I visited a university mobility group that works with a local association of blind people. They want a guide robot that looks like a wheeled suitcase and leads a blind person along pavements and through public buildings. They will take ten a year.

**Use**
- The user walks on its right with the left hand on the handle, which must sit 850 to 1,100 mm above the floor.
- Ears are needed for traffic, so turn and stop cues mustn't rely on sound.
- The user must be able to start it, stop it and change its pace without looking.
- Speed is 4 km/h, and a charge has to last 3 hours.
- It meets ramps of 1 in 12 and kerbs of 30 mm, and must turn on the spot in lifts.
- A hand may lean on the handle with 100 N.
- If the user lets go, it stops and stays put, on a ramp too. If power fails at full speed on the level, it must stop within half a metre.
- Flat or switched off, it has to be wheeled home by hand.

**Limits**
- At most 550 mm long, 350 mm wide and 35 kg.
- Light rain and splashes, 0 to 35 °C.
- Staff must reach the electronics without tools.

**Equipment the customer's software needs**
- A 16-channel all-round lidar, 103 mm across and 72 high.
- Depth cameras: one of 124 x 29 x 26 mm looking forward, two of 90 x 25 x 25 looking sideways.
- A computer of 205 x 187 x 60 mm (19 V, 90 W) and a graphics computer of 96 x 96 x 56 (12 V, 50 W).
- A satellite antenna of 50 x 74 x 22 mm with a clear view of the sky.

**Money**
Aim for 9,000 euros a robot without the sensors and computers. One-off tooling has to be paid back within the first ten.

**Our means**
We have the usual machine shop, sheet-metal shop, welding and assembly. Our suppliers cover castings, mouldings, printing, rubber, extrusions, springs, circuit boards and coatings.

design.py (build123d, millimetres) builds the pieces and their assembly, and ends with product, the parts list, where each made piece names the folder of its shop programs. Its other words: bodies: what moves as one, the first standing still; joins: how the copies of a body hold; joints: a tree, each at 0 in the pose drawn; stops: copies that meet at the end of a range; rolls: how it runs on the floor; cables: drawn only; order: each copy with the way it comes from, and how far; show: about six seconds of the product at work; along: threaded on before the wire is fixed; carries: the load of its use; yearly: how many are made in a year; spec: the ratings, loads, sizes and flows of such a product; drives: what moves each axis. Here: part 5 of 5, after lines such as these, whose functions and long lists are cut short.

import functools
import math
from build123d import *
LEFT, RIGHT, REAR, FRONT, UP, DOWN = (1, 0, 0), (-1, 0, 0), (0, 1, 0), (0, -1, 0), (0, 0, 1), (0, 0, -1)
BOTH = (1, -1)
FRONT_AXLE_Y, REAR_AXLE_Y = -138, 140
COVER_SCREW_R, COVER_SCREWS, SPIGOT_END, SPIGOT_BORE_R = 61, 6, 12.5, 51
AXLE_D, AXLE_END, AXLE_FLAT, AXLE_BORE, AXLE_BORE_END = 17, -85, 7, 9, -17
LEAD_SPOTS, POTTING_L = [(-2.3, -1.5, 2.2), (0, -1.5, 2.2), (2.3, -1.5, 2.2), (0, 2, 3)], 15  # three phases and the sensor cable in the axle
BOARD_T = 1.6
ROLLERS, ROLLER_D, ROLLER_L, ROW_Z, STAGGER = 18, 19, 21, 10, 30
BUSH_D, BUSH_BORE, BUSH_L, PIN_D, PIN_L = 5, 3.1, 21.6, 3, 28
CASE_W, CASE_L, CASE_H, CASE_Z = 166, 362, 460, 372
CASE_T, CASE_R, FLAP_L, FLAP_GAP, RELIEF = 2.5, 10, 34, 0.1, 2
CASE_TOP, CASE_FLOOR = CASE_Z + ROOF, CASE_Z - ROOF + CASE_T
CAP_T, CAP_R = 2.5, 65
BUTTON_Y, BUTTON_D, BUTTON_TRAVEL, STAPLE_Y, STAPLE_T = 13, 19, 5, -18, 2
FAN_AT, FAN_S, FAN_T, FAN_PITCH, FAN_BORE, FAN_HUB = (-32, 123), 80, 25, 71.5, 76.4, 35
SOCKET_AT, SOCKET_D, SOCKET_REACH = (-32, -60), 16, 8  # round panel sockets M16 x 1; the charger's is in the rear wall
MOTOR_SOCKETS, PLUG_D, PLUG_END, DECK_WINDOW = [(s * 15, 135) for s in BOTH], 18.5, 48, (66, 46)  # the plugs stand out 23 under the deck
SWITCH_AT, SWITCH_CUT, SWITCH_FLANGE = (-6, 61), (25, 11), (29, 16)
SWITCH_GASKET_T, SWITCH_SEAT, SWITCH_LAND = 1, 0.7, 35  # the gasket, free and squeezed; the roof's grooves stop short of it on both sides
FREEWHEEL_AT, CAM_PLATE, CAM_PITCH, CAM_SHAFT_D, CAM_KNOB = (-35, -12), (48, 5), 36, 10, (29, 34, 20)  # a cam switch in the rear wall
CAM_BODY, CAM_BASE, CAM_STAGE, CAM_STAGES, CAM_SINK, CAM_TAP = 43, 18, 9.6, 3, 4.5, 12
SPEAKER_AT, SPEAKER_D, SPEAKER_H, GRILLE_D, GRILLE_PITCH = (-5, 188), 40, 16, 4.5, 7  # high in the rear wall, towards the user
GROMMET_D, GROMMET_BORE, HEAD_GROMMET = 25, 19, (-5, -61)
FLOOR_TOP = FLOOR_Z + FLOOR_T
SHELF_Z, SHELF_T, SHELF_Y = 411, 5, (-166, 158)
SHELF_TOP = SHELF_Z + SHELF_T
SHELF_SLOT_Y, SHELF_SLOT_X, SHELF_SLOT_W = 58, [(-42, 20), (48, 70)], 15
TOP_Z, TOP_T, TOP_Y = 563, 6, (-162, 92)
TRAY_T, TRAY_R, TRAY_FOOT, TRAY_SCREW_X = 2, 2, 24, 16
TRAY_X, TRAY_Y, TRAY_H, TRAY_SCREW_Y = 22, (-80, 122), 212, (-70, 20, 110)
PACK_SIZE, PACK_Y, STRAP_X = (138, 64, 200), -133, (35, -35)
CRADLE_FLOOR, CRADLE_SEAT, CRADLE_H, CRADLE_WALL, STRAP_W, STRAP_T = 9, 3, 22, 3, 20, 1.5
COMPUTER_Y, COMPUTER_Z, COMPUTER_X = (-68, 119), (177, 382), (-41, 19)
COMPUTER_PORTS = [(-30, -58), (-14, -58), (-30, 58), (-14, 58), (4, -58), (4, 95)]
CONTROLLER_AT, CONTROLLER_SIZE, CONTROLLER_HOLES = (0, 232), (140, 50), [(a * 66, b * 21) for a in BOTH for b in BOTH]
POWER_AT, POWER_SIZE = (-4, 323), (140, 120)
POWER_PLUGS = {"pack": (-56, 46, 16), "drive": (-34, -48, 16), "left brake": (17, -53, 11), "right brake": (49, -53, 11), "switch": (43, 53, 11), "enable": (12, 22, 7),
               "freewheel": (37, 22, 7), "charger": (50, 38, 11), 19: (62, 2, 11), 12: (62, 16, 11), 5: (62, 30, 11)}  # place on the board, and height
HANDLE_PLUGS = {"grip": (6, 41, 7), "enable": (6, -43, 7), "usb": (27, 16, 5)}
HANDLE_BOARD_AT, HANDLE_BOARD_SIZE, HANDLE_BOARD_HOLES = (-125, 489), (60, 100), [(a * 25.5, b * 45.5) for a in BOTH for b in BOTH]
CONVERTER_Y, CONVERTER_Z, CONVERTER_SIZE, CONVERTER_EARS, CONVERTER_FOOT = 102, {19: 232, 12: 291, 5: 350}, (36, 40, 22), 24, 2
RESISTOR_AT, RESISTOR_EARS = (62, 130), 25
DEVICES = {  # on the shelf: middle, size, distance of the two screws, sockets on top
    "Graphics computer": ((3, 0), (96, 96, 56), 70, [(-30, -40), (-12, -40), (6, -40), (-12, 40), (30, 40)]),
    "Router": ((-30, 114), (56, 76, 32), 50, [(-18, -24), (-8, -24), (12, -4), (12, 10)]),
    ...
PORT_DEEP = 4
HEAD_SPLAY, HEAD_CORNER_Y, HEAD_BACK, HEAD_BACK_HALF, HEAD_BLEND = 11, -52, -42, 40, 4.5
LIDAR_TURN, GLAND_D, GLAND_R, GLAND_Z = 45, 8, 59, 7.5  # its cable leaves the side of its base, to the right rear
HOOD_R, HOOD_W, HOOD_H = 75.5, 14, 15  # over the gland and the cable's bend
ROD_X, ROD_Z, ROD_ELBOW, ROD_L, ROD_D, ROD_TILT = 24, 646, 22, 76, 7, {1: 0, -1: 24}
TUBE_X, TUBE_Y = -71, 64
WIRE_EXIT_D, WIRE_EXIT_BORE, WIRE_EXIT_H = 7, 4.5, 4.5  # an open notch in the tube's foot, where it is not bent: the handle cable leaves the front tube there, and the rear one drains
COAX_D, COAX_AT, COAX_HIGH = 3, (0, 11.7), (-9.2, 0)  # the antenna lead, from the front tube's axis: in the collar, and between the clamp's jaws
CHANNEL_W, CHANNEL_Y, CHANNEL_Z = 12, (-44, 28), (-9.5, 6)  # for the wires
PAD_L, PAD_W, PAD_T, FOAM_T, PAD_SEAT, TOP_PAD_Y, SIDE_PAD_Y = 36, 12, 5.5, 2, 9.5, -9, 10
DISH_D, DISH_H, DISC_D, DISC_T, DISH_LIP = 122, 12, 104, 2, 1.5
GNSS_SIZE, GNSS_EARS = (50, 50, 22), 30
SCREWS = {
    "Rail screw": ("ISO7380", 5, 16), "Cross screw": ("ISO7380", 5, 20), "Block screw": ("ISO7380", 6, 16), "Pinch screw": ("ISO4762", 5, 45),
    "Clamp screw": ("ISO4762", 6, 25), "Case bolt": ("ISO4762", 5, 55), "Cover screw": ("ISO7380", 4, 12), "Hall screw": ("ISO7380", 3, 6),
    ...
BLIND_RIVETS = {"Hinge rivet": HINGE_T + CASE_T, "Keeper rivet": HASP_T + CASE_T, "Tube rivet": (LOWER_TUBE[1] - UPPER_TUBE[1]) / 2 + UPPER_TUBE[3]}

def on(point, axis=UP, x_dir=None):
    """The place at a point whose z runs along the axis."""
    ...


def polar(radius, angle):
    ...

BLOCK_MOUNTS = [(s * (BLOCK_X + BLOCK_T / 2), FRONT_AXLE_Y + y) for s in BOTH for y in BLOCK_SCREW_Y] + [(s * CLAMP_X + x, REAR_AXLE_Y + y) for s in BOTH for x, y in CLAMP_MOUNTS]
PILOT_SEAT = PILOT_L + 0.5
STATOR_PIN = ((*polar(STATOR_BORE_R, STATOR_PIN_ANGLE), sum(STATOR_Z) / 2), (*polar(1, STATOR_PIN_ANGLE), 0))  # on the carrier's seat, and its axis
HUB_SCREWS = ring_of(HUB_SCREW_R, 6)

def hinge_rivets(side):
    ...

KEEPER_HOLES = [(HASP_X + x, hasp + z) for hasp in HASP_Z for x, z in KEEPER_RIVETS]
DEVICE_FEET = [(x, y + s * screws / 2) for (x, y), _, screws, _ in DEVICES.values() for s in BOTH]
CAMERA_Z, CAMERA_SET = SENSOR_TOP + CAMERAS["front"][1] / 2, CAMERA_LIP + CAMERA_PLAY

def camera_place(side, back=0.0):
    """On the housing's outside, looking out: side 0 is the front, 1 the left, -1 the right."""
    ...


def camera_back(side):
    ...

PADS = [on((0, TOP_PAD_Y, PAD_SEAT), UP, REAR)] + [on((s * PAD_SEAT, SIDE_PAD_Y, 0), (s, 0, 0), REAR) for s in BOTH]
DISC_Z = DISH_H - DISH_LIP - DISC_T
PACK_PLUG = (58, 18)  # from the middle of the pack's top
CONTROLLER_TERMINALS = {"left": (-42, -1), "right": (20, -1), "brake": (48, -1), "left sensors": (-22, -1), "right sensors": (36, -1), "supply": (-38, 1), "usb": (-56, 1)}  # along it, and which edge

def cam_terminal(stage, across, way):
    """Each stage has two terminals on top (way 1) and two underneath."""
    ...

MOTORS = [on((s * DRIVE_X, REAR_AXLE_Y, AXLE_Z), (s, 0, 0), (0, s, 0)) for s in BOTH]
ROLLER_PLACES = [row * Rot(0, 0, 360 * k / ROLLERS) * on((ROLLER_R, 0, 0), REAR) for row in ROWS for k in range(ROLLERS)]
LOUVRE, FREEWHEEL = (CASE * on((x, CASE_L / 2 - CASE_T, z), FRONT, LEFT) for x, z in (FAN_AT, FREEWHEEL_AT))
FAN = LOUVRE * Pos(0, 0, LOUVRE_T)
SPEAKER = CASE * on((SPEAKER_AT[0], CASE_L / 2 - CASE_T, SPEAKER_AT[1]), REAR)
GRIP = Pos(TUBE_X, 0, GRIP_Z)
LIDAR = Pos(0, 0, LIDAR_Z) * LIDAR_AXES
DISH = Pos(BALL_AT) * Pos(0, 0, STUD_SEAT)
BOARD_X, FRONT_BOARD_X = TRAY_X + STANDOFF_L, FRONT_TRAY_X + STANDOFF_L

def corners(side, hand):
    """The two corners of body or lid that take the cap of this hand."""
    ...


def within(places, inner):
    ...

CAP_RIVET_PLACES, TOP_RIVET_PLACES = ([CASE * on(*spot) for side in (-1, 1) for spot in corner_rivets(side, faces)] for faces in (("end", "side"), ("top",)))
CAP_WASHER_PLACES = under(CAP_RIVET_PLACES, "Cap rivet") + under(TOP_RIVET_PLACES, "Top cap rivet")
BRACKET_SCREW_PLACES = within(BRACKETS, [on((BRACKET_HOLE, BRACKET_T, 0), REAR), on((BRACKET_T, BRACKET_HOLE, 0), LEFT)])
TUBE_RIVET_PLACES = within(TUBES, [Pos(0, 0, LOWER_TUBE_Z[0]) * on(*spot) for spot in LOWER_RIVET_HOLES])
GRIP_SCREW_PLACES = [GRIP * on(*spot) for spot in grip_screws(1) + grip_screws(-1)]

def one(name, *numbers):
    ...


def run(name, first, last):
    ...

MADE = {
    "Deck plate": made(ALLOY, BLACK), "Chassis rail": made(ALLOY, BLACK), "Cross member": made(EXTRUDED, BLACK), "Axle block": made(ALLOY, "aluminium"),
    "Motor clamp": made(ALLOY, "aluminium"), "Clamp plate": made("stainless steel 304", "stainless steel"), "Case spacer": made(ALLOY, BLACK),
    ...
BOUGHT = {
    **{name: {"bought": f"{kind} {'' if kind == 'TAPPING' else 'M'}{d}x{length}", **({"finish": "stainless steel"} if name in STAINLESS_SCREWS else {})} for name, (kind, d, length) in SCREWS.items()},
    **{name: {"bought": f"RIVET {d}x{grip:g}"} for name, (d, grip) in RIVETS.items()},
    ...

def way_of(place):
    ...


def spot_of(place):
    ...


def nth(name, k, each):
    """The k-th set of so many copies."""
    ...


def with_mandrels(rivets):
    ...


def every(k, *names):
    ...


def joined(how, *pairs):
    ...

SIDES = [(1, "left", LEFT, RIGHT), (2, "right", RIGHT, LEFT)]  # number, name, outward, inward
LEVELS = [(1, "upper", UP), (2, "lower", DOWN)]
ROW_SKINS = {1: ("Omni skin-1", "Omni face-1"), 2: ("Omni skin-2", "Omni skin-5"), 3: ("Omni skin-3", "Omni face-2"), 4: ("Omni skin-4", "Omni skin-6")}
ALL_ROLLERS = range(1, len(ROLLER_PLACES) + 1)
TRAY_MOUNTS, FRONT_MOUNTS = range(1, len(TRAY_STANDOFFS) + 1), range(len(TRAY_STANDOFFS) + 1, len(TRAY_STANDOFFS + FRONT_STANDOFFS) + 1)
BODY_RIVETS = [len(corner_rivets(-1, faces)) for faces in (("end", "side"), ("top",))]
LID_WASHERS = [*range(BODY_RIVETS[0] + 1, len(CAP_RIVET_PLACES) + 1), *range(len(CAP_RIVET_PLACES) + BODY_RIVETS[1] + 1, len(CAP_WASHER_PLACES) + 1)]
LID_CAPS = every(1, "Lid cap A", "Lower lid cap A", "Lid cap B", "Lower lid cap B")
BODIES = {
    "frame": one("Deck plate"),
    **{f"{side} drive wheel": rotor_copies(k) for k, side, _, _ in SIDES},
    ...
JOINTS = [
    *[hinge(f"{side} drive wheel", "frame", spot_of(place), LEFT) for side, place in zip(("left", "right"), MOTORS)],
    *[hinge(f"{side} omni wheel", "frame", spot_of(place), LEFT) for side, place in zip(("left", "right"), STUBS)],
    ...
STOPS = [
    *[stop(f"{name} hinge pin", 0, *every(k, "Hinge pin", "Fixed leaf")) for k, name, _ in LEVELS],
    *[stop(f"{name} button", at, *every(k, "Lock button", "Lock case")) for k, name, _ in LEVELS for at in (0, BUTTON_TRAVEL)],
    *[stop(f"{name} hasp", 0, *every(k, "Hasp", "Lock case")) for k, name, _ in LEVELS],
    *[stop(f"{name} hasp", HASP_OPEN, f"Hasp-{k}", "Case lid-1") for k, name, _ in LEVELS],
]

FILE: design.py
JOINS = [
    *[join for k in (1, 2) for join in (
        joined("press", every(k, "Stator carrier", "Motor axle"), every(k, "Shell bearing outer", "Motor shell"), every(k, "Cover bearing outer", "Motor cover"), every(k, "Lip seal", "Motor shell"),
               every(k, "Stator pin", "Stator carrier"), (f"Lidar dowel-{k}", "Lidar plate-1"), (f"Fence pin-{k}", "Sensor plate-1"), *[(ring, f"Omni hub-{k}") for ring in nth("Hub bearing outer", k, 2)])
        + joined("clamp", every(k, "Tyre", "Motor shell"))  # stretched on, and squeezed between shell and cover
        + joined("clamp", every(k, "Stub axle", "Axle block"), every(k, "Motor axle", "Clamp plate"))
        + joined("snap", every(k, "Circlip", "Motor axle"), every(k, "Stub circlip", "Stub axle"))
        + joined("glue", every(k, "Stator", "Stator carrier"), every(k, "Magnet ring", "Motor shell"), every(k, "Encoder ring", "Motor cover"), every(k, "Potting", "Motor axle"),
                 *[(strip, "Case body-1") for strip in every(k, "Long rim strip", "Tube collar")])
        + joined("tie", (f"Battery strap-{k}", "Battery pack-1")))],
    *joined("clamp", ("Crab clamp-1", "Upper tube-2")),
    *joined("press", *[(c, "Lidar pedestal-1") for c in run("Lidar dowel", 3, 6)]),
    *joined("overmould", *[every(n, "Roller", "Roller bush") for n in ALL_ROLLERS]),
    # Standoffs and nuts are clinched into the sheet, and the knurled inserts are melted in
    *joined("press", *[(c, "Equipment tray-1") for c in one("Standoff", *TRAY_MOUNTS) + run("Clinch nut", 1, 6) + one("Ear nut", 1, 2)], *[(c, "Front tray-1") for c in one("Standoff", *FRONT_MOUNTS)],
            *[(c, "Antenna dish-1") for c in one("Dish insert", 1, 2)]),
    *joined("glue", *[(c, "Case body-1") for c in every(1, "Speaker", "Short rim strip", "Seam gasket", "Roof coaming")], ("Front sealant-1", "Tube collar-2"), ("Rear sealant-1", "Tube collar-1")),
    *joined("glue", ("Button potting-1", "Grip cover-1"), ("Touch electrode-1", "Grip body-1"), ("Pad foam-1", "Grip cover-1"), ("Pad foam-2", "Grip body-1"), ("Pad foam-3", "Grip body-1"),
            *[every(k, "Vibrator pad", name) for k in (1, 2, 3) for name in ("Pad foam", "Vibrator")]),
    *joined("snap", ("Main switch-1", "Case body-1"), ("Lidar cap-1", "Lidar-1")),
    *joined("solder", *[(c, "Button board-1") for c in run("Tact switch", 1, 3) + one("Stop switch")]),
    *joined("tie", ("Cable band-1", "Upper tube-2")),
    *joined("crimp", *[with_mandrels([rivet]) for rivet in run("Keeper rivet", 1, len(KEEPER_HOLES)) + run("Hinge rivet", 1, 2 * len(hinge_rivets(1))) + run("Tube rivet", 1, len(TUBE_RIVET_PLACES))]),
]


# Order of assembly

def put(copies, way=None, travel=40, **more):
    copies = [copies] if isinstance(copies, str) else copies
    return {"put": copies, **({"from": list(way), "travel": travel} if way else {}), **more}


def group(name, *steps):
    return {"group": name, "steps": list(steps)}


def fasten(copies, way):
    name = copies[0].rsplit("-", 1)[0]
    return put(with_mandrels(copies) if name in BLIND_RIVETS else copies, way, SCREWS[name][2] + 4 if name in SCREWS else 15)


def fasten_each(name, places, numbers):
    """One step for each direction in which these fasteners point."""
    ways = {}
    for n in numbers:
        ways.setdefault(tuple(way_of(places[n - 1])), []).append(f"{name}-{n}")
    return [fasten(copies, way) for way, copies in ways.items()]


def motor_steps(k, side, out, back):
    """Each bearing is pressed in by its outer ring; the axle then slides through both by hand, and the seal goes on last."""
    return [
        group(f"{side} stator", put(f"Motor axle-{k}"), put(f"Key-{k}", DOWN, 10), put(f"Stator carrier-{k}", out, 50), put(f"Circlip-{k}", out, 20),
              put(f"Stator pin-{k}", way_of(MOTORS[k - 1] * on(*STATOR_PIN)), 12), put(every(k, "Stator", "Winding"), out, 50),
              put(f"Hall board-{k}", back, 20), fasten(nth("Hall screw", k, 2), back), put(f"Encoder reader-{k}", out, 20), fasten(nth("Reader screw", k, 2), out),
              put(f"Wave washer-{k}", back, 65)),
        group(f"{side} cover", put(f"Motor cover-{k}"), put(every(k, "Cover bearing inner", "Cover bearing outer"), back, 20), put(f"Encoder ring-{k}", back, 20), put(f"O-ring-{k}", back, 20)),
        group(f"{side} motor", put(f"Motor shell-{k}"), put(every(k, "Shell bearing inner", "Shell bearing outer"), out, 60), put(f"Magnet ring-{k}", out),
              put(f"Tyre-{k}", out, 50), put(f"@{side} stator", out, 115), put(f"@{side} cover", out, 20), fasten(nth("Cover screw", k, COVER_SCREWS), out),
              put(f"Lip seal-{k}", back, 50), put(f"Potting-{k}", in_place="poured")),  # the leads are wired into their plug after this
    ]


def row_steps(row, out):
    numbers, k = range((row - 1) * ROLLERS + 1, row * ROLLERS + 1), (row + 1) // 2
    riveting = [put(f"Omni rim-{k}", out, 15), fasten(nth("Rim rivet", k, ROLLERS), out)] if row % 2 else [fasten(nth("Tooth rivet", k, ROLLERS), out)]
    return [
        # The rubber is moulded on its bush, not pushed on
        *[group(f"roller {n}", put(f"Roller bush-{n}"), *[put(f"{name}-{n}", way_of(ROLLER_PLACES[n - 1]), PIN_L) for name in ("Roller", "Roller pin")]) for n in numbers],
        group(f"row {row}", put(ROW_SKINS[row][0]), put(f"Omni core-{row}", out, 10), *[put(f"@roller {n}", out, 15) for n in numbers],
              put(ROW_SKINS[row][1], out, 15), *riveting),
    ]


def omni_steps(k, side, out, back):
    inner, outer, screws = 2 * k, 2 * k - 1, len(HUB_SCREWS)
    return [
        *row_steps(outer, out), *row_steps(inner, out),
        group(f"{side} omni", put(f"Omni hub-{k}"), put(every(2 * k - 1, "Hub bearing inner", "Hub bearing outer"), back, 15), put(f"Bearing sleeve-{k}", out, 30),
              put(every(2 * k, "Hub bearing inner", "Hub bearing outer"), out, 20), put(f"Stub axle-{k}", back, 45), put(f"Axle washer-{k}", out, 20), put(f"Axle nut-{k}", out, 20),
              put(f"@row {inner}", back, 70), fasten(nth("Hub screw", inner, screws), back), put(f"@row {outer}", out, 25), fasten(nth("Hub screw", outer, screws), out)),
    ]


def cap_steps(caps, side, washers, rivets, top_rivets):
    """The caps, then the washers from inside and the rivets from outside."""
    ways = [(0, 0, corner[2]) for hand in BOTH for corner in corners(side, hand)]
    return [*[put(cap, way, CAP_R + 5) for cap, way in zip(caps, ways)], *fasten_each("Cap washer", within(CAP_WASHER_PLACES, [on((0, 0, 0), DOWN)]), washers),
            *fasten_each("Cap rivet", CAP_RIVET_PLACES, rivets), *fasten_each("Top cap rivet", TOP_RIVET_PLACES, top_rivets)]


def camera_steps(k, side, out, _):
    looks = way_of(camera_place(out[0]))
    return group(f"{side} camera", put(f"Side camera bracket-{k}"), put(every(k, "Side camera", "Side camera glass"), looks, 20), fasten(nth("Camera screw", k, 2), [-v for v in looks]))


CHASSIS_STEPS = [
    put("Deck plate-1"), put("Chassis rail-1", DOWN), fasten(nth("Rail screw", 1, 4), UP), put(run("Cross member", 1, 3), DOWN), fasten(nth("Cross screw", 1, 3), LEFT),
    put("Chassis rail-2", DOWN, 60), fasten(nth("Rail screw", 2, 4), UP), fasten(nth("Cross screw", 2, 3), RIGHT),
    put(one("Axle block", 1, 2) + one("Motor clamp", 1, 2), DOWN, 60), fasten(run("Block screw", 1, len(BLOCK_MOUNTS)), UP), put(run("Case spacer", 1, 4), UP),
]

BODY_STEPS = group(
    "case body", put("Case body-1"), *[step for k, _, way in LEVELS for step in (fasten(nth("Flap washer", k, 4), [-v for v in way]), fasten(nth("Flap rivet", k, 4), way))],
    *cap_steps(one("Body cap A", 1, 2) + one("Body cap B", 1, 2), -1, [n for n in range(1, len(CAP_WASHER_PLACES) + 1) if n not in LID_WASHERS], *[range(1, n + 1) for n in BODY_RIVETS]),
    put("Lock strip-1", REAR, 20), fasten(run("Strip rivet", 1, 4), FRONT), *[put(every(k, "Lock case", "Lock button"), FRONT, 20) for k in (1, 2)], fasten(run("Lock rivet", 1, 8), FRONT),
    put("Long rim strip-1", FRONT, 20), put("Long rim strip-2", REAR, 20), put("Short rim strip-1", DOWN, 20), put("Seam gasket-1", LEFT, 20),
    put("Fan louvre-1", FRONT, 20), put(every(1, "Fan frame", "Fan rotor"), FRONT, 20), fasten(run("Fan screw", 1, 4), REAR), put("Fan guard-1", FRONT, 15), put(run("Fan nut", 1, 4), FRONT, 15),
    put("Charging socket-1", REAR, 20), put("Socket nut-1", FRONT, 15), put(one("Motor socket", 1, 2), DOWN, 20), put(one("Socket nut", 2, 3), UP, 15),
    put("Freewheel switch-1", FRONT, 20), put("Freewheel knob-1", REAR, 20), fasten(run("Freewheel screw", 1, 4), REAR),
    put("Switch gasket-1", UP, 10), put("Main switch-1", UP, 25), put("Speaker-1", FRONT, 20), put("Roof coaming-1", UP, 10))

# In service the left upright unbolts sideways out of the shelf's notch; the boards, and the tray with the computer, then come out to the left.
# Each saddle hangs on one slack screw until its tube is in; the second screw follows, and both are drawn up from the open left side.
FRAME_STEPS = [
    group("tray", put("Equipment tray-1"), put(one("Standoff", *TRAY_MOUNTS), LEFT, 12), put(run("Clinch nut", 1, 6), RIGHT, 10), put(one("Ear nut", 1, 2), DOWN, 10),
          put("Main computer-1", RIGHT, 20), fasten(run("Tray screw", 8, 11), LEFT)),
    group("front tray", put("Front tray-1"), put(one("Standoff", *FRONT_MOUNTS), LEFT, 12)),
    group("shelf", put("Shelf-1"), put(every(1, *DEVICES), UP), fasten(run("Device screw", 1, len(DEVICE_FEET)), DOWN), put(run("Corner bracket", 5, 8), DOWN),
          *fasten_each("Bracket screw", BRACKET_SCREW_PLACES, range(9, 17, 2)), put("@front tray", UP), fasten(one("Tray screw", 12, 13), UP)),
    group("top", put("Top plate-1"), put(one("Tube holder", 3, 4), DOWN), fasten(run("Holder screw", 5, 8), UP), put(one("Tube saddle", 3, 4), RIGHT), fasten(one("Saddle screw", 5, 7), LEFT)),
    group("inner frame", put("Floor plate-1"), put(one("Floor rail", 1, 2), DOWN), fasten(run("Floor screw", 1, 4), DOWN), put("Battery cradle-1", UP), fasten(run("Tray screw", 4, 7), UP),
          put("Brake resistor-1", UP), fasten(one("Board screw", FRONT_MOUNTS[-1] + 1, FRONT_MOUNTS[-1] + 2), UP),
          put(run("Corner bracket", 1, 4), UP), *fasten_each("Bracket screw", BRACKET_SCREW_PLACES, range(1, 9, 2)), put("@tray", UP), fasten(run("Tray screw", 1, 3), UP),
          put(every(1, "Motor controller", "Power board", *[f"Converter {volts} V" for volts in CONVERTER_Z]), LEFT, 60),
          fasten(one("Board screw", *TRAY_MOUNTS), LEFT), fasten(run("Converter screw", 1, 6), LEFT),
          put(one("Upright", 1, 2), UP), put(run("Slot nut", 1, 4), UP, TOP_Z - FLOOR_TOP), *fasten_each("Bracket screw", BRACKET_SCREW_PLACES, range(2, 9, 2)),
          put(run("Slot nut", 5, 8), UP, TOP_Z - SHELF_Z + 30), put("@shelf", UP, TOP_Z - SHELF_Z + 40), *fasten_each("Bracket screw", BRACKET_SCREW_PLACES, range(10, 17, 2)),
          fasten(one("Ear screw", 1, 2), UP), put(one("Tube holder", 1, 2), RIGHT), fasten(run("Holder screw", 1, 4), UP), put(one("Tube saddle", 1, 2), RIGHT), put(one("Saddle screw", 1, 3), LEFT, 130),
          put("@top", UP), fasten(one("Top screw", 1, 2), UP), fasten(one("Tray screw", 14, 15), DOWN), put("Handle board-1", LEFT), fasten(one("Board screw", *FRONT_MOUNTS), LEFT)),
]

# The head goes on from above, and its housing comes off again by the cap and two screws at the rear.
HEAD_STEPS = [
    *[camera_steps(*side) for side in SIDES],
    group("pedestal", put("Lidar pedestal-1"), put(one("Lidar dowel", 3, 4), UP, 15), put(one("Lidar dowel", 5, 6), DOWN, 15)),
    group("sensors", put("Sensor plate-1"), put("Head grommet-1", UP, 14), put(one("Fence pin", 1, 2), UP, 15), put(every(1, "Front camera", "Front camera glass"), UP),
          put("Front camera washer-1", DOWN, 10), put("Front camera screw-1", DOWN, 20), *[put(f"@{side} camera", UP) for _, side, _, _ in SIDES], fasten(run("Camera screw", 5, 8), UP),
          put("@pedestal", UP), put("Lidar plate-1", UP), put(one("Lidar dowel", 1, 2), UP, 15), put(every(1, "Lidar", "Lidar window"), UP), put("Lidar washer-1", DOWN, 10), put("Lidar screw-1", DOWN, 55)),
    group("housing", put("Head housing-1"), put("Collar seal-1", UP, 10), *[put(every(k, "Rod base", "Rod antenna"), REAR, 15) for k in (1, 2)],
          put(one("Rod washer", 1, 2), FRONT, 10), put(one("Rod nut", 1, 2), FRONT, 10)),
    put(run("Sensor post", 1, 4), UP, 60), put("Head base-1", UP), fasten(run("Post screw", 1, 4), UP), put("@sensors", UP), fasten(run("Base screw", 1, 4), UP),
    put("@housing", path=[[0, 0, 120], [0, -60, 0]]), fasten(one("Housing screw", 1, 2), REAR), put("Lidar cap-1", UP, 25),
]

# The handle cable is drawn through the front tubes before they are riveted, and hangs out of the open foot. It goes ahead of the tube through collar and holders,
# is laid into the notch as the tube lands, and then gets its slit grommet. The vibrators go out through their slots and are then glued to their pads.
HANDLE_STEPS = [
    *[group(f"tube {k}", put(f"Lower tube-{k}"), put(f"Upper tube-{k}", UP, 60), *fasten_each("Tube rivet", TUBE_RIVET_PLACES, range(4 * k - 3, 4 * k + 1))) for k in (1, 2)],
    group("dish", put("Antenna dish-1"), put(one("Dish insert", 1, 2) + one("Stud nut"), UP, 15), put("Ground disc-1", UP, 10), put("Satellite antenna-1", UP), fasten(one("Antenna screw", 1, 2), UP)),
    group("buttons", put("Button board-1"), put(run("Tact switch", 1, 3) + one("Stop switch"), UP, 15)),
    group("grip cover", put("Grip cover-1"), put("@buttons", DOWN, 20), fasten(one("Button screw", 1, 2), DOWN), put("Button potting-1", in_place="poured")),
    *[group(f"pad {k}", put(f"Vibrator pad-{k}"), *[put(f"{name}-{k}", [-v for v in way_of(pad)], 10) for name in ("Vibrator", "Pad foam")]) for k, pad in enumerate(PADS, 1)],
    group("grip", put("Grip body-1"), put("Touch electrode-1", UP, 15), put("@grip cover", UP, 20), fasten(one("Grip cover screw", 1, 2), DOWN),
          *[put(f"@pad {k}", way_of(pad), 15) for k, pad in enumerate(PADS, 1)]),
]

LID_STEPS = group(
    "lid", put("Case lid-1"), *cap_steps(LID_CAPS, 1, LID_WASHERS, *[range(n + 1, len(places) + 1) for n, places in zip(BODY_RIVETS, (CAP_RIVET_PLACES, TOP_RIVET_PLACES))]))

ORDER = [
    *CHASSIS_STEPS, BODY_STEPS, put("@case body", UP, 30),
    *FRAME_STEPS, put("@inner frame", path=[[0, 0, PILOT_SEAT], [170, 0, 0]]), fasten(run("Case bolt", 1, 4), DOWN),
    *HANDLE_STEPS, put(one("Tube collar", 1, 2), UP, 20), *[put(f"@tube {k}", UP, CASE_TOP - FLOOR_TOP + 20) for k in (1, 2)], put(one("Saddle screw", 2, 4, 6, 8), LEFT, 140),
    put("Tube grommet-1", path=[[0, -12, 0], [0, 0, 40], [CASE_W, 0, 0]]), put(every(1, "Front sealant", "Rear sealant"), in_place="poured"), *HEAD_STEPS,
    put(every(1, "Crab clamp", "Ball arm", "Arm lever", "Ball stud", "Thumb wheel") + one("Jaw pin", 1, 2), UP, 170), put("Cable band-1", in_place="tied"), put("@dish", UP, 20),
    put("@grip", UP), *fasten_each("Grip screw", GRIP_SCREW_PLACES, range(1, 7)),
    put("Battery pack-1", path=[[0, 0, CRADLE_H - CRADLE_FLOOR + 1], [CASE_W, 0, 0]]), put(one("Battery strap", 1, 2), in_place="tied"),
    LID_STEPS, put("@lid", LEFT, 70), *[put(every(k, "Fixed leaf", "Moving leaf", "Hinge pin"), REAR, 15) for k in (1, 2)], fasten(run("Hinge rivet", 1, 12), REAR),
    *[put(every(k, "Keeper", "Hasp"), FRONT, 15, aside={f"Lock button-{k}": [BUTTON_TRAVEL * v for v in way]}) for k, _, way in LEVELS], fasten(run("Keeper rivet", 1, 4), FRONT),
    *[step for side in SIDES for step in motor_steps(*side) + omni_steps(*side)],
    *[put(f"@{side} {wheel}", out, 60) for _, side, out, _ in SIDES for wheel in ("motor", "omni")],
    put(one("Clamp plate", 1, 2), DOWN), fasten(run("Clamp screw", 1, 8), DOWN), *[put(f"Stub circlip-{k}", back, 15) for k, _, _, back in SIDES],
    fasten(one("Pinch screw", 1, 2), DOWN), put(one("Motor plug", 1, 2), DOWN),
]


# Cables

BEND = 3.3  # diameters
XT60_PIN, VH_PITCH, XH_PITCH = 3.6, 3.96, 2.5  # from the middle of the plug


def lead(d, finish, *corners, rides=("frame", 0)):
    """A cable that runs straight from corner to corner and is bent round each; its first corners may ride on another body."""
    points = [Vector(c) for c in corners]
    ways = [(b - a).normalized() for a, b in zip(points, points[1:])]
    marks = [(0, points[0], ways[0])]
    for k, (before, after) in enumerate(zip(ways, ways[1:]), 1):
        cut = BEND * d * math.tan(math.radians(before.get_angle(after)) / 2)
        marks += [(k, points[k] - before * cut, before), (k, points[k] + after * cut, after)]
    marks.append((len(ways), points[-1], ways[-1]))
    return {"d": d, "finish": f"{finish} rubber", "through": [[rides[0] if k < rides[1] else "frame", [round(v, 2) for v in point], [round(v, 3) for v in way]] for k, point, way in marks]}


def raised(point, x=None, y=None, z=None):
    return tuple(old if new is None else new for old, new in zip(point, (x, y, z)))


def port(name, k):
    (x, y), (_, _, h), _, sockets = DEVICES[name]
    return x + sockets[k][0], y + sockets[k][1], SHELF_TOP + h - PORT_DEEP


def computer_port(k):
    return (*COMPUTER_PORTS[k], COMPUTER_Z[1] - PORT_DEEP)


def drop(point, z):
    """The last two corners of a cable that comes down into a socket."""
    return raised(point, z=z), point


def arch(d, finish, start, end, z):
    return lead(d, finish, *drop(start, z)[::-1], *drop(end, z))


def power_plug(name, x):
    """The corner in front of a plug on the power board, and the plug."""
    u, v, high = POWER_PLUGS[name]
    return (x, POWER_AT[0] + u, POWER_AT[1] + v), (BOARD_X + BOARD_T + high, POWER_AT[0] + u, POWER_AT[1] + v)


def handle_plug(name):
    u, v, high = HANDLE_PLUGS[name]
    return FRONT_BOARD_X + BOARD_T + high, HANDLE_BOARD_AT[0] + u, HANDLE_BOARD_AT[1] + v


def terminal(name, shift=0):
    """Terminals on the controller's lower edge take their leads from below, the others from the front."""
    u, edge = CONTROLLER_TERMINALS[name]
    return (BOARD_X + 10, u + shift, CONTROLLER_AT[1] - CONTROLLER_SIZE[1] / 2) if edge < 0 else (BOARD_X + 18, u, CONTROLLER_AT[1] + 20)


def outlet(volts, x, y, rise=0):
    """A converter's output, and the first corner behind it."""
    return (x, CONVERTER_Y + CONVERTER_SIZE[0] / 2, CONVERTER_Z[volts] + rise), (x, y, CONVERTER_Z[volts] + rise)


def motor_leads(k, side, out, _):
    """Three phases and the sensor cable: through the hollow axle and a drip loop to the plug, and from its socket to the controller."""
    s, (x0, y0), floor = out[0], MOTOR_SOCKETS[k - 1], CASE_FLOOR - CASE_T

    def inside(*points):
        return [spot_of(MOTORS[k - 1] * Pos(p)) for p in points]

    def both_parts(spot, colour, start, end, lane):
        u, v, d = spot
        x, y, z, low = x0 + s * v, y0 + s * u, FLOOR_TOP + 14.5 - s * (3.5 + v), floor - PLUG_END - 15 - v
        bend, rear = inside((u, v, AXLE_END - 11 + s * u))[0], REAR_AXLE_Y + 20 + v
        return [lead(d, colour, *inside(*start), bend, raised(bend, y=rear), raised(bend, y=rear, z=low), (x, y, low), (x, y, floor - PLUG_END)),
                lead(d, colour, (x, y, floor + SOCKET_REACH), (x, y, z), (end[0] + lane, y, z), (end[0] + lane, end[1], z), end)]

    phases = [part for (u, v, d), n, colour in zip(LEAD_SPOTS, (-1, 0, 1), ("yellow", "green", "blue"))
              for part in both_parts((u, v, d), colour, [(3 * n, -42, -20.1), (u, -28, -22), (u, v, -22)], terminal(side, 6 * n), u)]
    sensors = both_parts(LEAD_SPOTS[3], "black", [(*polar(38, -60), -22.6), (0, -18, -21), (*LEAD_SPOTS[3][:2], -21)], terminal(f"{side} sensors"), -3)
    encoder = lead(1.4, "grey", *inside((*polar(29, -32), -21.8), (*polar(18, -45), -21.8), (*polar(18, -45), 13), (23, -6, 13)))
    return [*phases, *sensors, encoder]


def freewheel_terminal(stage, across, way):
    return spot_of(FREEWHEEL * Pos(cam_terminal(stage, across, way)))


def brake_leads(k, side, *_):
    """From the controller's phase terminals to the brake relay, 1.5 mm2: one phase directly, and two through a stage of the freewheel switch."""
    def plug(n, x):
        return [raised(p, y=p[1] + VH_PITCH * n) for p in power_plug(f"{side} brake", x)]

    def switched(n, colour):
        (x, y, z), lane = terminal(side, 6 * n), 2.5 * (2 * k - 2 + n)
        below, above = (freewheel_terminal(k, 2 * n - 1, way) for way in (-1, 1))
        low, high, inner, outer = z + 1.3 + lane, above[2] + 15 - 3 * n, x + 12.5, 76 - lane
        return [lead(2.2, colour, (x + 5, y, low), (inner, y, low), (inner, below[1], low), *drop(below, low)),
                lead(2.2, colour, *drop(above, high)[::-1], (outer, above[1], high), *plug(n, outer))]

    x, y, z = terminal(side, -6)
    return [lead(2.2, "yellow", (x + 8, y, z + 9), (57, y, z + 9), *plug(-1, 53)), *switched(0, "green"), *switched(1, "blue")]


def interlock_lead(s):
    """From one pole of the freewheel switch's first stage to the enable loop; the lower terminal's lead comes up beside the switch."""
    below, above = (freewheel_terminal(0, 1, way) for way in (-1, 1))
    low, high, beside = below[2] - 12, above[2] + 13 - s, FREEWHEEL_AT[0] + CAM_BODY / 2 + 5
    corner, plug = (raised(p, y=p[1] + s * XH_PITCH / 2) for p in power_plug("freewheel", 66 - s))
    start = drop(above, high)[::-1] if s < 0 else [*drop(below, low)[::-1], *[(beside, below[1], z) for z in (low, high)]]
    return lead(1.4, "white", *start, (corner[0], above[1], high), corner, plug)


def heavy_leads(s, colour):
    """One pole of the pack, 4 mm2 in silicone, and of the controller's supply, 2.5 mm2."""
    def plug(name, x):
        return [(a, y + s * XT60_PIN, z) for a, y, z in power_plug(name, x)]

    x, socket = 65 + 2 * s, raised(PACK_SOCKET, x=PACK_SOCKET[0] + s * XT60_PIN)
    supply = raised(terminal("supply"), y=terminal("supply")[1] + s * XT60_PIN)
    return [lead(4.2, colour, socket, raised(socket, y=-92, z=socket[2]), *plug("pack", 71)), lead(3.4, colour, *plug("drive", x)[::-1], raised(supply, x=x), supply)]


def head_way(dx, dy, top, bottom):
    """Down through the grommet in the sensor plate, the coaming and the top plate."""
    return [(HEAD_GROMMET[0] + dx, HEAD_GROMMET[1] + dy, z) for z in (top, bottom)]


def side_camera_lead(side, dx, dy, k):
    plug, corner = (spot_of(camera_back(side) * Pos(34 * side, 0, -out)) for out in (0, 18))
    return lead(3.5, "black", plug, corner, *head_way(dx, dy, CAMERA_Z, 530), *drop(port("Graphics computer", k), 500))


def in_grip(*points):
    return [spot_of(GRIP * Pos(p)) for p in points]


PACK_SOCKET = (PACK_PLUG[0], PACK_Y + PACK_PLUG[1] + 8, FLOOR_TOP + CRADLE_FLOOR + PACK_SIZE[2] + 5)
LIDAR_LEAD = [spot_of(LIDAR * Pos(0, r, z)) for r, z in ((GLAND_R, GLAND_Z), (HOOD_R + 0.1, GLAND_Z), (HOOD_R + 0.1, -26))]
ANTENNA_EXIT = spot_of(DISH * Pos(-16, GNSS_SIZE[1] / 2 + 6, DISC_Z + DISC_T + 7))
COAX_DOWN = [(TUBE_X + x, y - TUBE_Y, z) for (x, y), z in (((COAX_HIGH[0], 35), 885), (COAX_HIGH, 885), (COAX_HIGH, 790), ((COAX_HIGH[0], COAX_AT[1]), 750), (COAX_AT, 710), (COAX_AT, 582))]
HANDLE_DOWN = [(-36.5, -SHELF_SLOT_Y, 475), (-36.5, -SHELF_SLOT_Y, 397), (-36.5, -89, 390), (TUBE_X, -89, 320), *[(TUBE_X, y, FLOOR_TOP + WIRE_EXIT_H) for y in (-89, 6.5 - TUBE_Y)]]
FAN_LEAD = spot_of(FAN * Pos(FAN_HUB, -FAN_S / 2, FAN_T / 2))
VIBRATOR_FACE = PAD_SEAT + FOAM_T + 0.3

# Rails; a cable that is not one of a pair or three carries its own return.
#   25.2 V, 21 to 29.4: one pack of 706 Wh, three hours at 215 W. It is charged in place at 4 A through a fuse and a diode, so the
#     charging socket is dead.
#   25.2 V drive, 30 A: a fuse and two stop relays in series feed the motor controller. Beside the second, a small relay with a 10 ohm
#     thermistor fills the controller's capacitors, with 3 A at most. The handle board reads the rail back behind each stop relay.
#   25.2 V switched, 10 A: a fuse, then the main switch, feed the three converters and the enable loop.
#   19 V, 6 A: main computer.   12 V, 8 A: graphics computer, network switch, lidar, fan.   5 V, 6 A: router and USB hub.
# Stopping
#   Letting go of the grip brakes the wheels through the controller, which then holds them, on a slope too.
#   The stop button is a break contact. It, a broken handle cable, a timer 0.1 s after the last pulse, a charger on the socket or the
#     freewheel switch clears a latch, with no program between, and that opens the enable loop, which feeds the gates of all five relays.
#   With the loop open or the supply gone, the stop relays drop and two brake relays short each motor through three 0.47 ohm resistors:
#     about 85 N for each m/s, which stops the robot from 4 km/h in 0.4 m. It then creeps at 0.3 m/s on a ramp of 1 in 12, unless the
#     hand holds it with 23 N: all braking is electrical, and there is no parking brake.
#   The freewheel switch in the rear wall needs no supply: it opens two brake leads of each motor, and the robot is wheeled by hand.
# Starting
#   Only the start button sets the latch: it must be held for 0.5 s, and counts no sooner than 2 s after the cause of a stop has gone.
#   The first stop relay shuts at once. Volts behind it before that, or on the drive rail now, show a welded contact, and the pulses end.
#   The precharge output then shuts the small relay and, 0.2 s later, the second stop relay. The brake relays have an output of their own,
#     and lift only when the controller has started and holds the wheels.
# Drivers and inputs
#   Hub motors, 0.75 N m an ampere: 13 A rated and 27 A for seconds in three 1.5 mm2 phase leads, from one controller channel each, which
#     is set to draw 15 A at most; Hall sensors, thermistor and encoder by the sensor cable. The chopper feeds the brake resistor when the
#     pack is full.
#   Lidar: interface box, then network.   Cameras: USB to the graphics computer.   Speaker: amplifier, on the main computer's USB.
#   Satellite receiver, inertial unit and handle board: USB hub.   Rod antennas: router.
#   Vibrators, buttons and touch electrode: button board, and from there by the handle cable to the handle board. The vibrators have
#     cores of their own, out and back, and the touch sensor its own 3.3 V regulator.
CABLES = [
    *[cable for side in SIDES for cable in motor_leads(*side)],
    *heavy_leads(1, "red"), *heavy_leads(-1, "black"), *[cable for side in SIDES for cable in brake_leads(*side)], *map(interlock_lead, BOTH),
    lead(3, "white", terminal("brake"), raised(terminal("brake"), z=196), (RESISTOR_AT[0], 70, FLOOR_TOP + 10), (RESISTOR_AT[0], RESISTOR_AT[1] - RESISTOR_EARS + 5, FLOOR_TOP + 10)),
    lead(4, "red", (*SWITCH_AT, CASE_TOP + SWITCH_SEAT - 16), (*SWITCH_AT, 540), (64, SHELF_SLOT_Y, 510), (64, SHELF_SLOT_Y, 396), *power_plug("switch", 62)),
    lead(4, "red", *[(SOCKET_AT[0], y, CASE_Z + SOCKET_AT[1]) for y in (CASE_L / 2 - SOCKET_REACH, 157)], (62, 157, 361), *power_plug("charger", 62)),
    *[lead(3, "red", *power_plug(volts, 57)[::-1], (57, 90, z), (TRAY_X + TRAY_T + CONVERTER_SIZE[2], 90, z)) for volts, z in CONVERTER_Z.items()],
    lead(3.5, "black", *outlet(19, 35, 134), (4, 134, 398), *drop(computer_port(5), 398)),
    lead(3, "yellow", *outlet(12, 35, 142), (35, 142, 396), (53, 55, 396), (53, 55, 490), *drop(port("Graphics computer", 4), 490)),
    lead(2.5, "yellow", *outlet(12, 41, 165, 6), (58, 165, 458), *drop(port("Network switch", 4), 458)),
    lead(2.5, "yellow", *outlet(12, 41, 150, -6), (52, 150, 310), (45, 150, 403), (57, 61, 403), (57, 61, 478), (50, -52, 478), (30, -72, 471), *drop(port("Lidar interface", 1), 471)),
    lead(2, "yellow", *outlet(12, 29, 165, 6), (12, 170, 380), (12, 170, 425), *drop(FAN_LEAD, FAN_LEAD[2] - 12)),
    lead(2.5, "orange", *outlet(5, 30, 161), (4, 161, 400), (4, 161, 425), (4, 126, 432), (4, 126, 464), *drop(port("Router", 3), 464)),
    lead(2.5, "orange", *outlet(5, 40, 132), (51, 132, 390), (51, -SHELF_SLOT_Y, 390), (51, -SHELF_SLOT_Y, 446), *drop(port("USB hub", 4), 446)),
    arch(4, "blue", computer_port(3), port("Network switch", 0), 490), arch(4, "blue", port("Graphics computer", 3), port("Network switch", 1), 505),
    arch(4, "blue", port("Router", 2), port("Network switch", 2), 466), arch(4, "blue", port("Lidar interface", 2), port("Network switch", 3), 520),
    arch(3, "grey", port("Satellite receiver", 1), port("USB hub", 1), 450), arch(3, "grey", port("Inertial unit", 0), port("USB hub", 0), 446),
    arch(3, "grey", port("USB hub", 3), computer_port(4), 452),
    lead(3, "grey", handle_plug("usb"), raised(handle_plug("usb"), y=-82), (27, -82, 505), *drop(port("USB hub", 2), 450)),
    lead(3, "grey", terminal("usb"), raised(terminal("usb"), x=60), (56, -83, 262), (50, -83, 398), (-14, -83, 398), *drop(computer_port(1), 398)),
    lead(4, "white", handle_plug("enable"), raised(handle_plug("enable"), x=70), (71, -58, 447), (57, -56, 385), (53, -20, 360), *power_plug("enable", 53)),
    arch(3, "grey", computer_port(0), port("Audio amplifier", 0), 462),
    lead(2.5, "white", *[spot_of(SPEAKER * Pos(0, 0, -deep)) for deep in (SPEAKER_H, 45)], (45, 90, 545), (45, -40, 545), *drop(port("Audio amplifier", 1), 530)),
    lead(5, "black", *LIDAR_LEAD, *head_way(0, -5, LIDAR_LEAD[-1][2], 538), *drop(port("Lidar interface", 0), 538)),
    lead(3.5, "black", spot_of(camera_back(0) * Pos(-14, 9, 0)), (-14, -145, CAMERA_Z + 9), (-25, -120, CAMERA_Z + 9), (-25, -90, CAMERA_Z + 9),
         *head_way(0, 0.5, CAMERA_Z + 8, 535), *drop(port("Graphics computer", 1), 490)),
    side_camera_lead(1, 5, -1, 2), side_camera_lead(-1, -5, -1, 0),
    *[lead(1.8, "black", (s * ROD_X, HEAD_BACK - 7, ROD_Z), (s * ROD_X, HEAD_BACK - 14, ROD_Z), *head_way(3 * s, 5, ROD_Z, 550), *drop(port("Router", k), 545)) for k, s in enumerate((-1, 1))],
    lead(COAX_D, "black", ANTENNA_EXIT, raised(ANTENNA_EXIT, y=-68), (-30, -20, 885), *COAX_DOWN, (-13, -53, 582), (-13, -53, 548),
         *drop(port("Satellite receiver", 0), 528), rides=("antenna", 2)),
    lead(4, "grey", handle_plug("grip"), raised(handle_plug("grip"), x=70), (70, -TUBE_Y, 515), *HANDLE_DOWN, (TUBE_X, -TUBE_Y, 400), (TUBE_X, -TUBE_Y, 968), *in_grip((0, -57, 3))),
    lead(1.2, "red", *in_grip((4.5, -36, 3.8), (4.5, -17, 2), (0, TOP_PAD_Y, 2), (0, TOP_PAD_Y, VIBRATOR_FACE))),
    *[lead(1.2, "red", *in_grip((4.5 * s, -40, 3.8), (4.5 * s, -30, 0), (4.5 * s, -8, 0), (1.5 * s, SIDE_PAD_Y, 0), (s * VIBRATOR_FACE, SIDE_PAD_Y, 0))) for s in BOTH],
    lead(1, "white", *in_grip((-4.5, -34, 3.9), (-4.5, -27, -3), (-4.5, -15, -7), (-3, -8, CHANNEL_Z[0] + 0.8))),
]

product = {
    "name": "Outdoor guide robot",
    "yearly": 10,
    "pieces": {**{name: {"folder": name.lower().replace(" ", "_"), **piece} for name, piece in MADE.items()}, **BOUGHT},
    "bodies": BODIES,
    "joins": JOINS,
    "joints": JOINTS,
    "stops": STOPS,
    # Gearless: 4 km/h is 640 degrees a second, and a 30 mm kerb takes 7.5 N m on each wheel.
    "drives": [{"joint": f"{side} drive wheel", "by": every(k, "Stator", "Magnet ring"), "rated": 10, "peak": 20, "speed": 680, "brake": False} for k, side, _, _ in SIDES],
    "rolls": {"along": list(FRONT), "wheels": [*[[f"{side} drive wheel", f"Tyre-{k}"] for k, side, _, _ in SIDES],
                                               *[[f"{side} omni wheel", *nth("Roller", k, 2 * ROLLERS)] for k, side, _, _ in SIDES]]},
    "cables": CABLES,
    "order": ORDER,
    "show": [{"move": {"roll": 700}, "seconds": 2}, {"move": {"roll": 550}, "seconds": 1.5}, {"move": {"roll": 1400}, "seconds": 2.5}],
    # The user's hand rests on the grip; there is no room for luggage.
    "carries": [{"on": ["Grip cover-1"], "newtons": 100}],
    # The case is vented and keeps off splashes only, so no IP number is given.
    "spec": {"size": [480, 310, 1030], "grams": 30000, "volts": 25.2, "run_hours": 3},
}
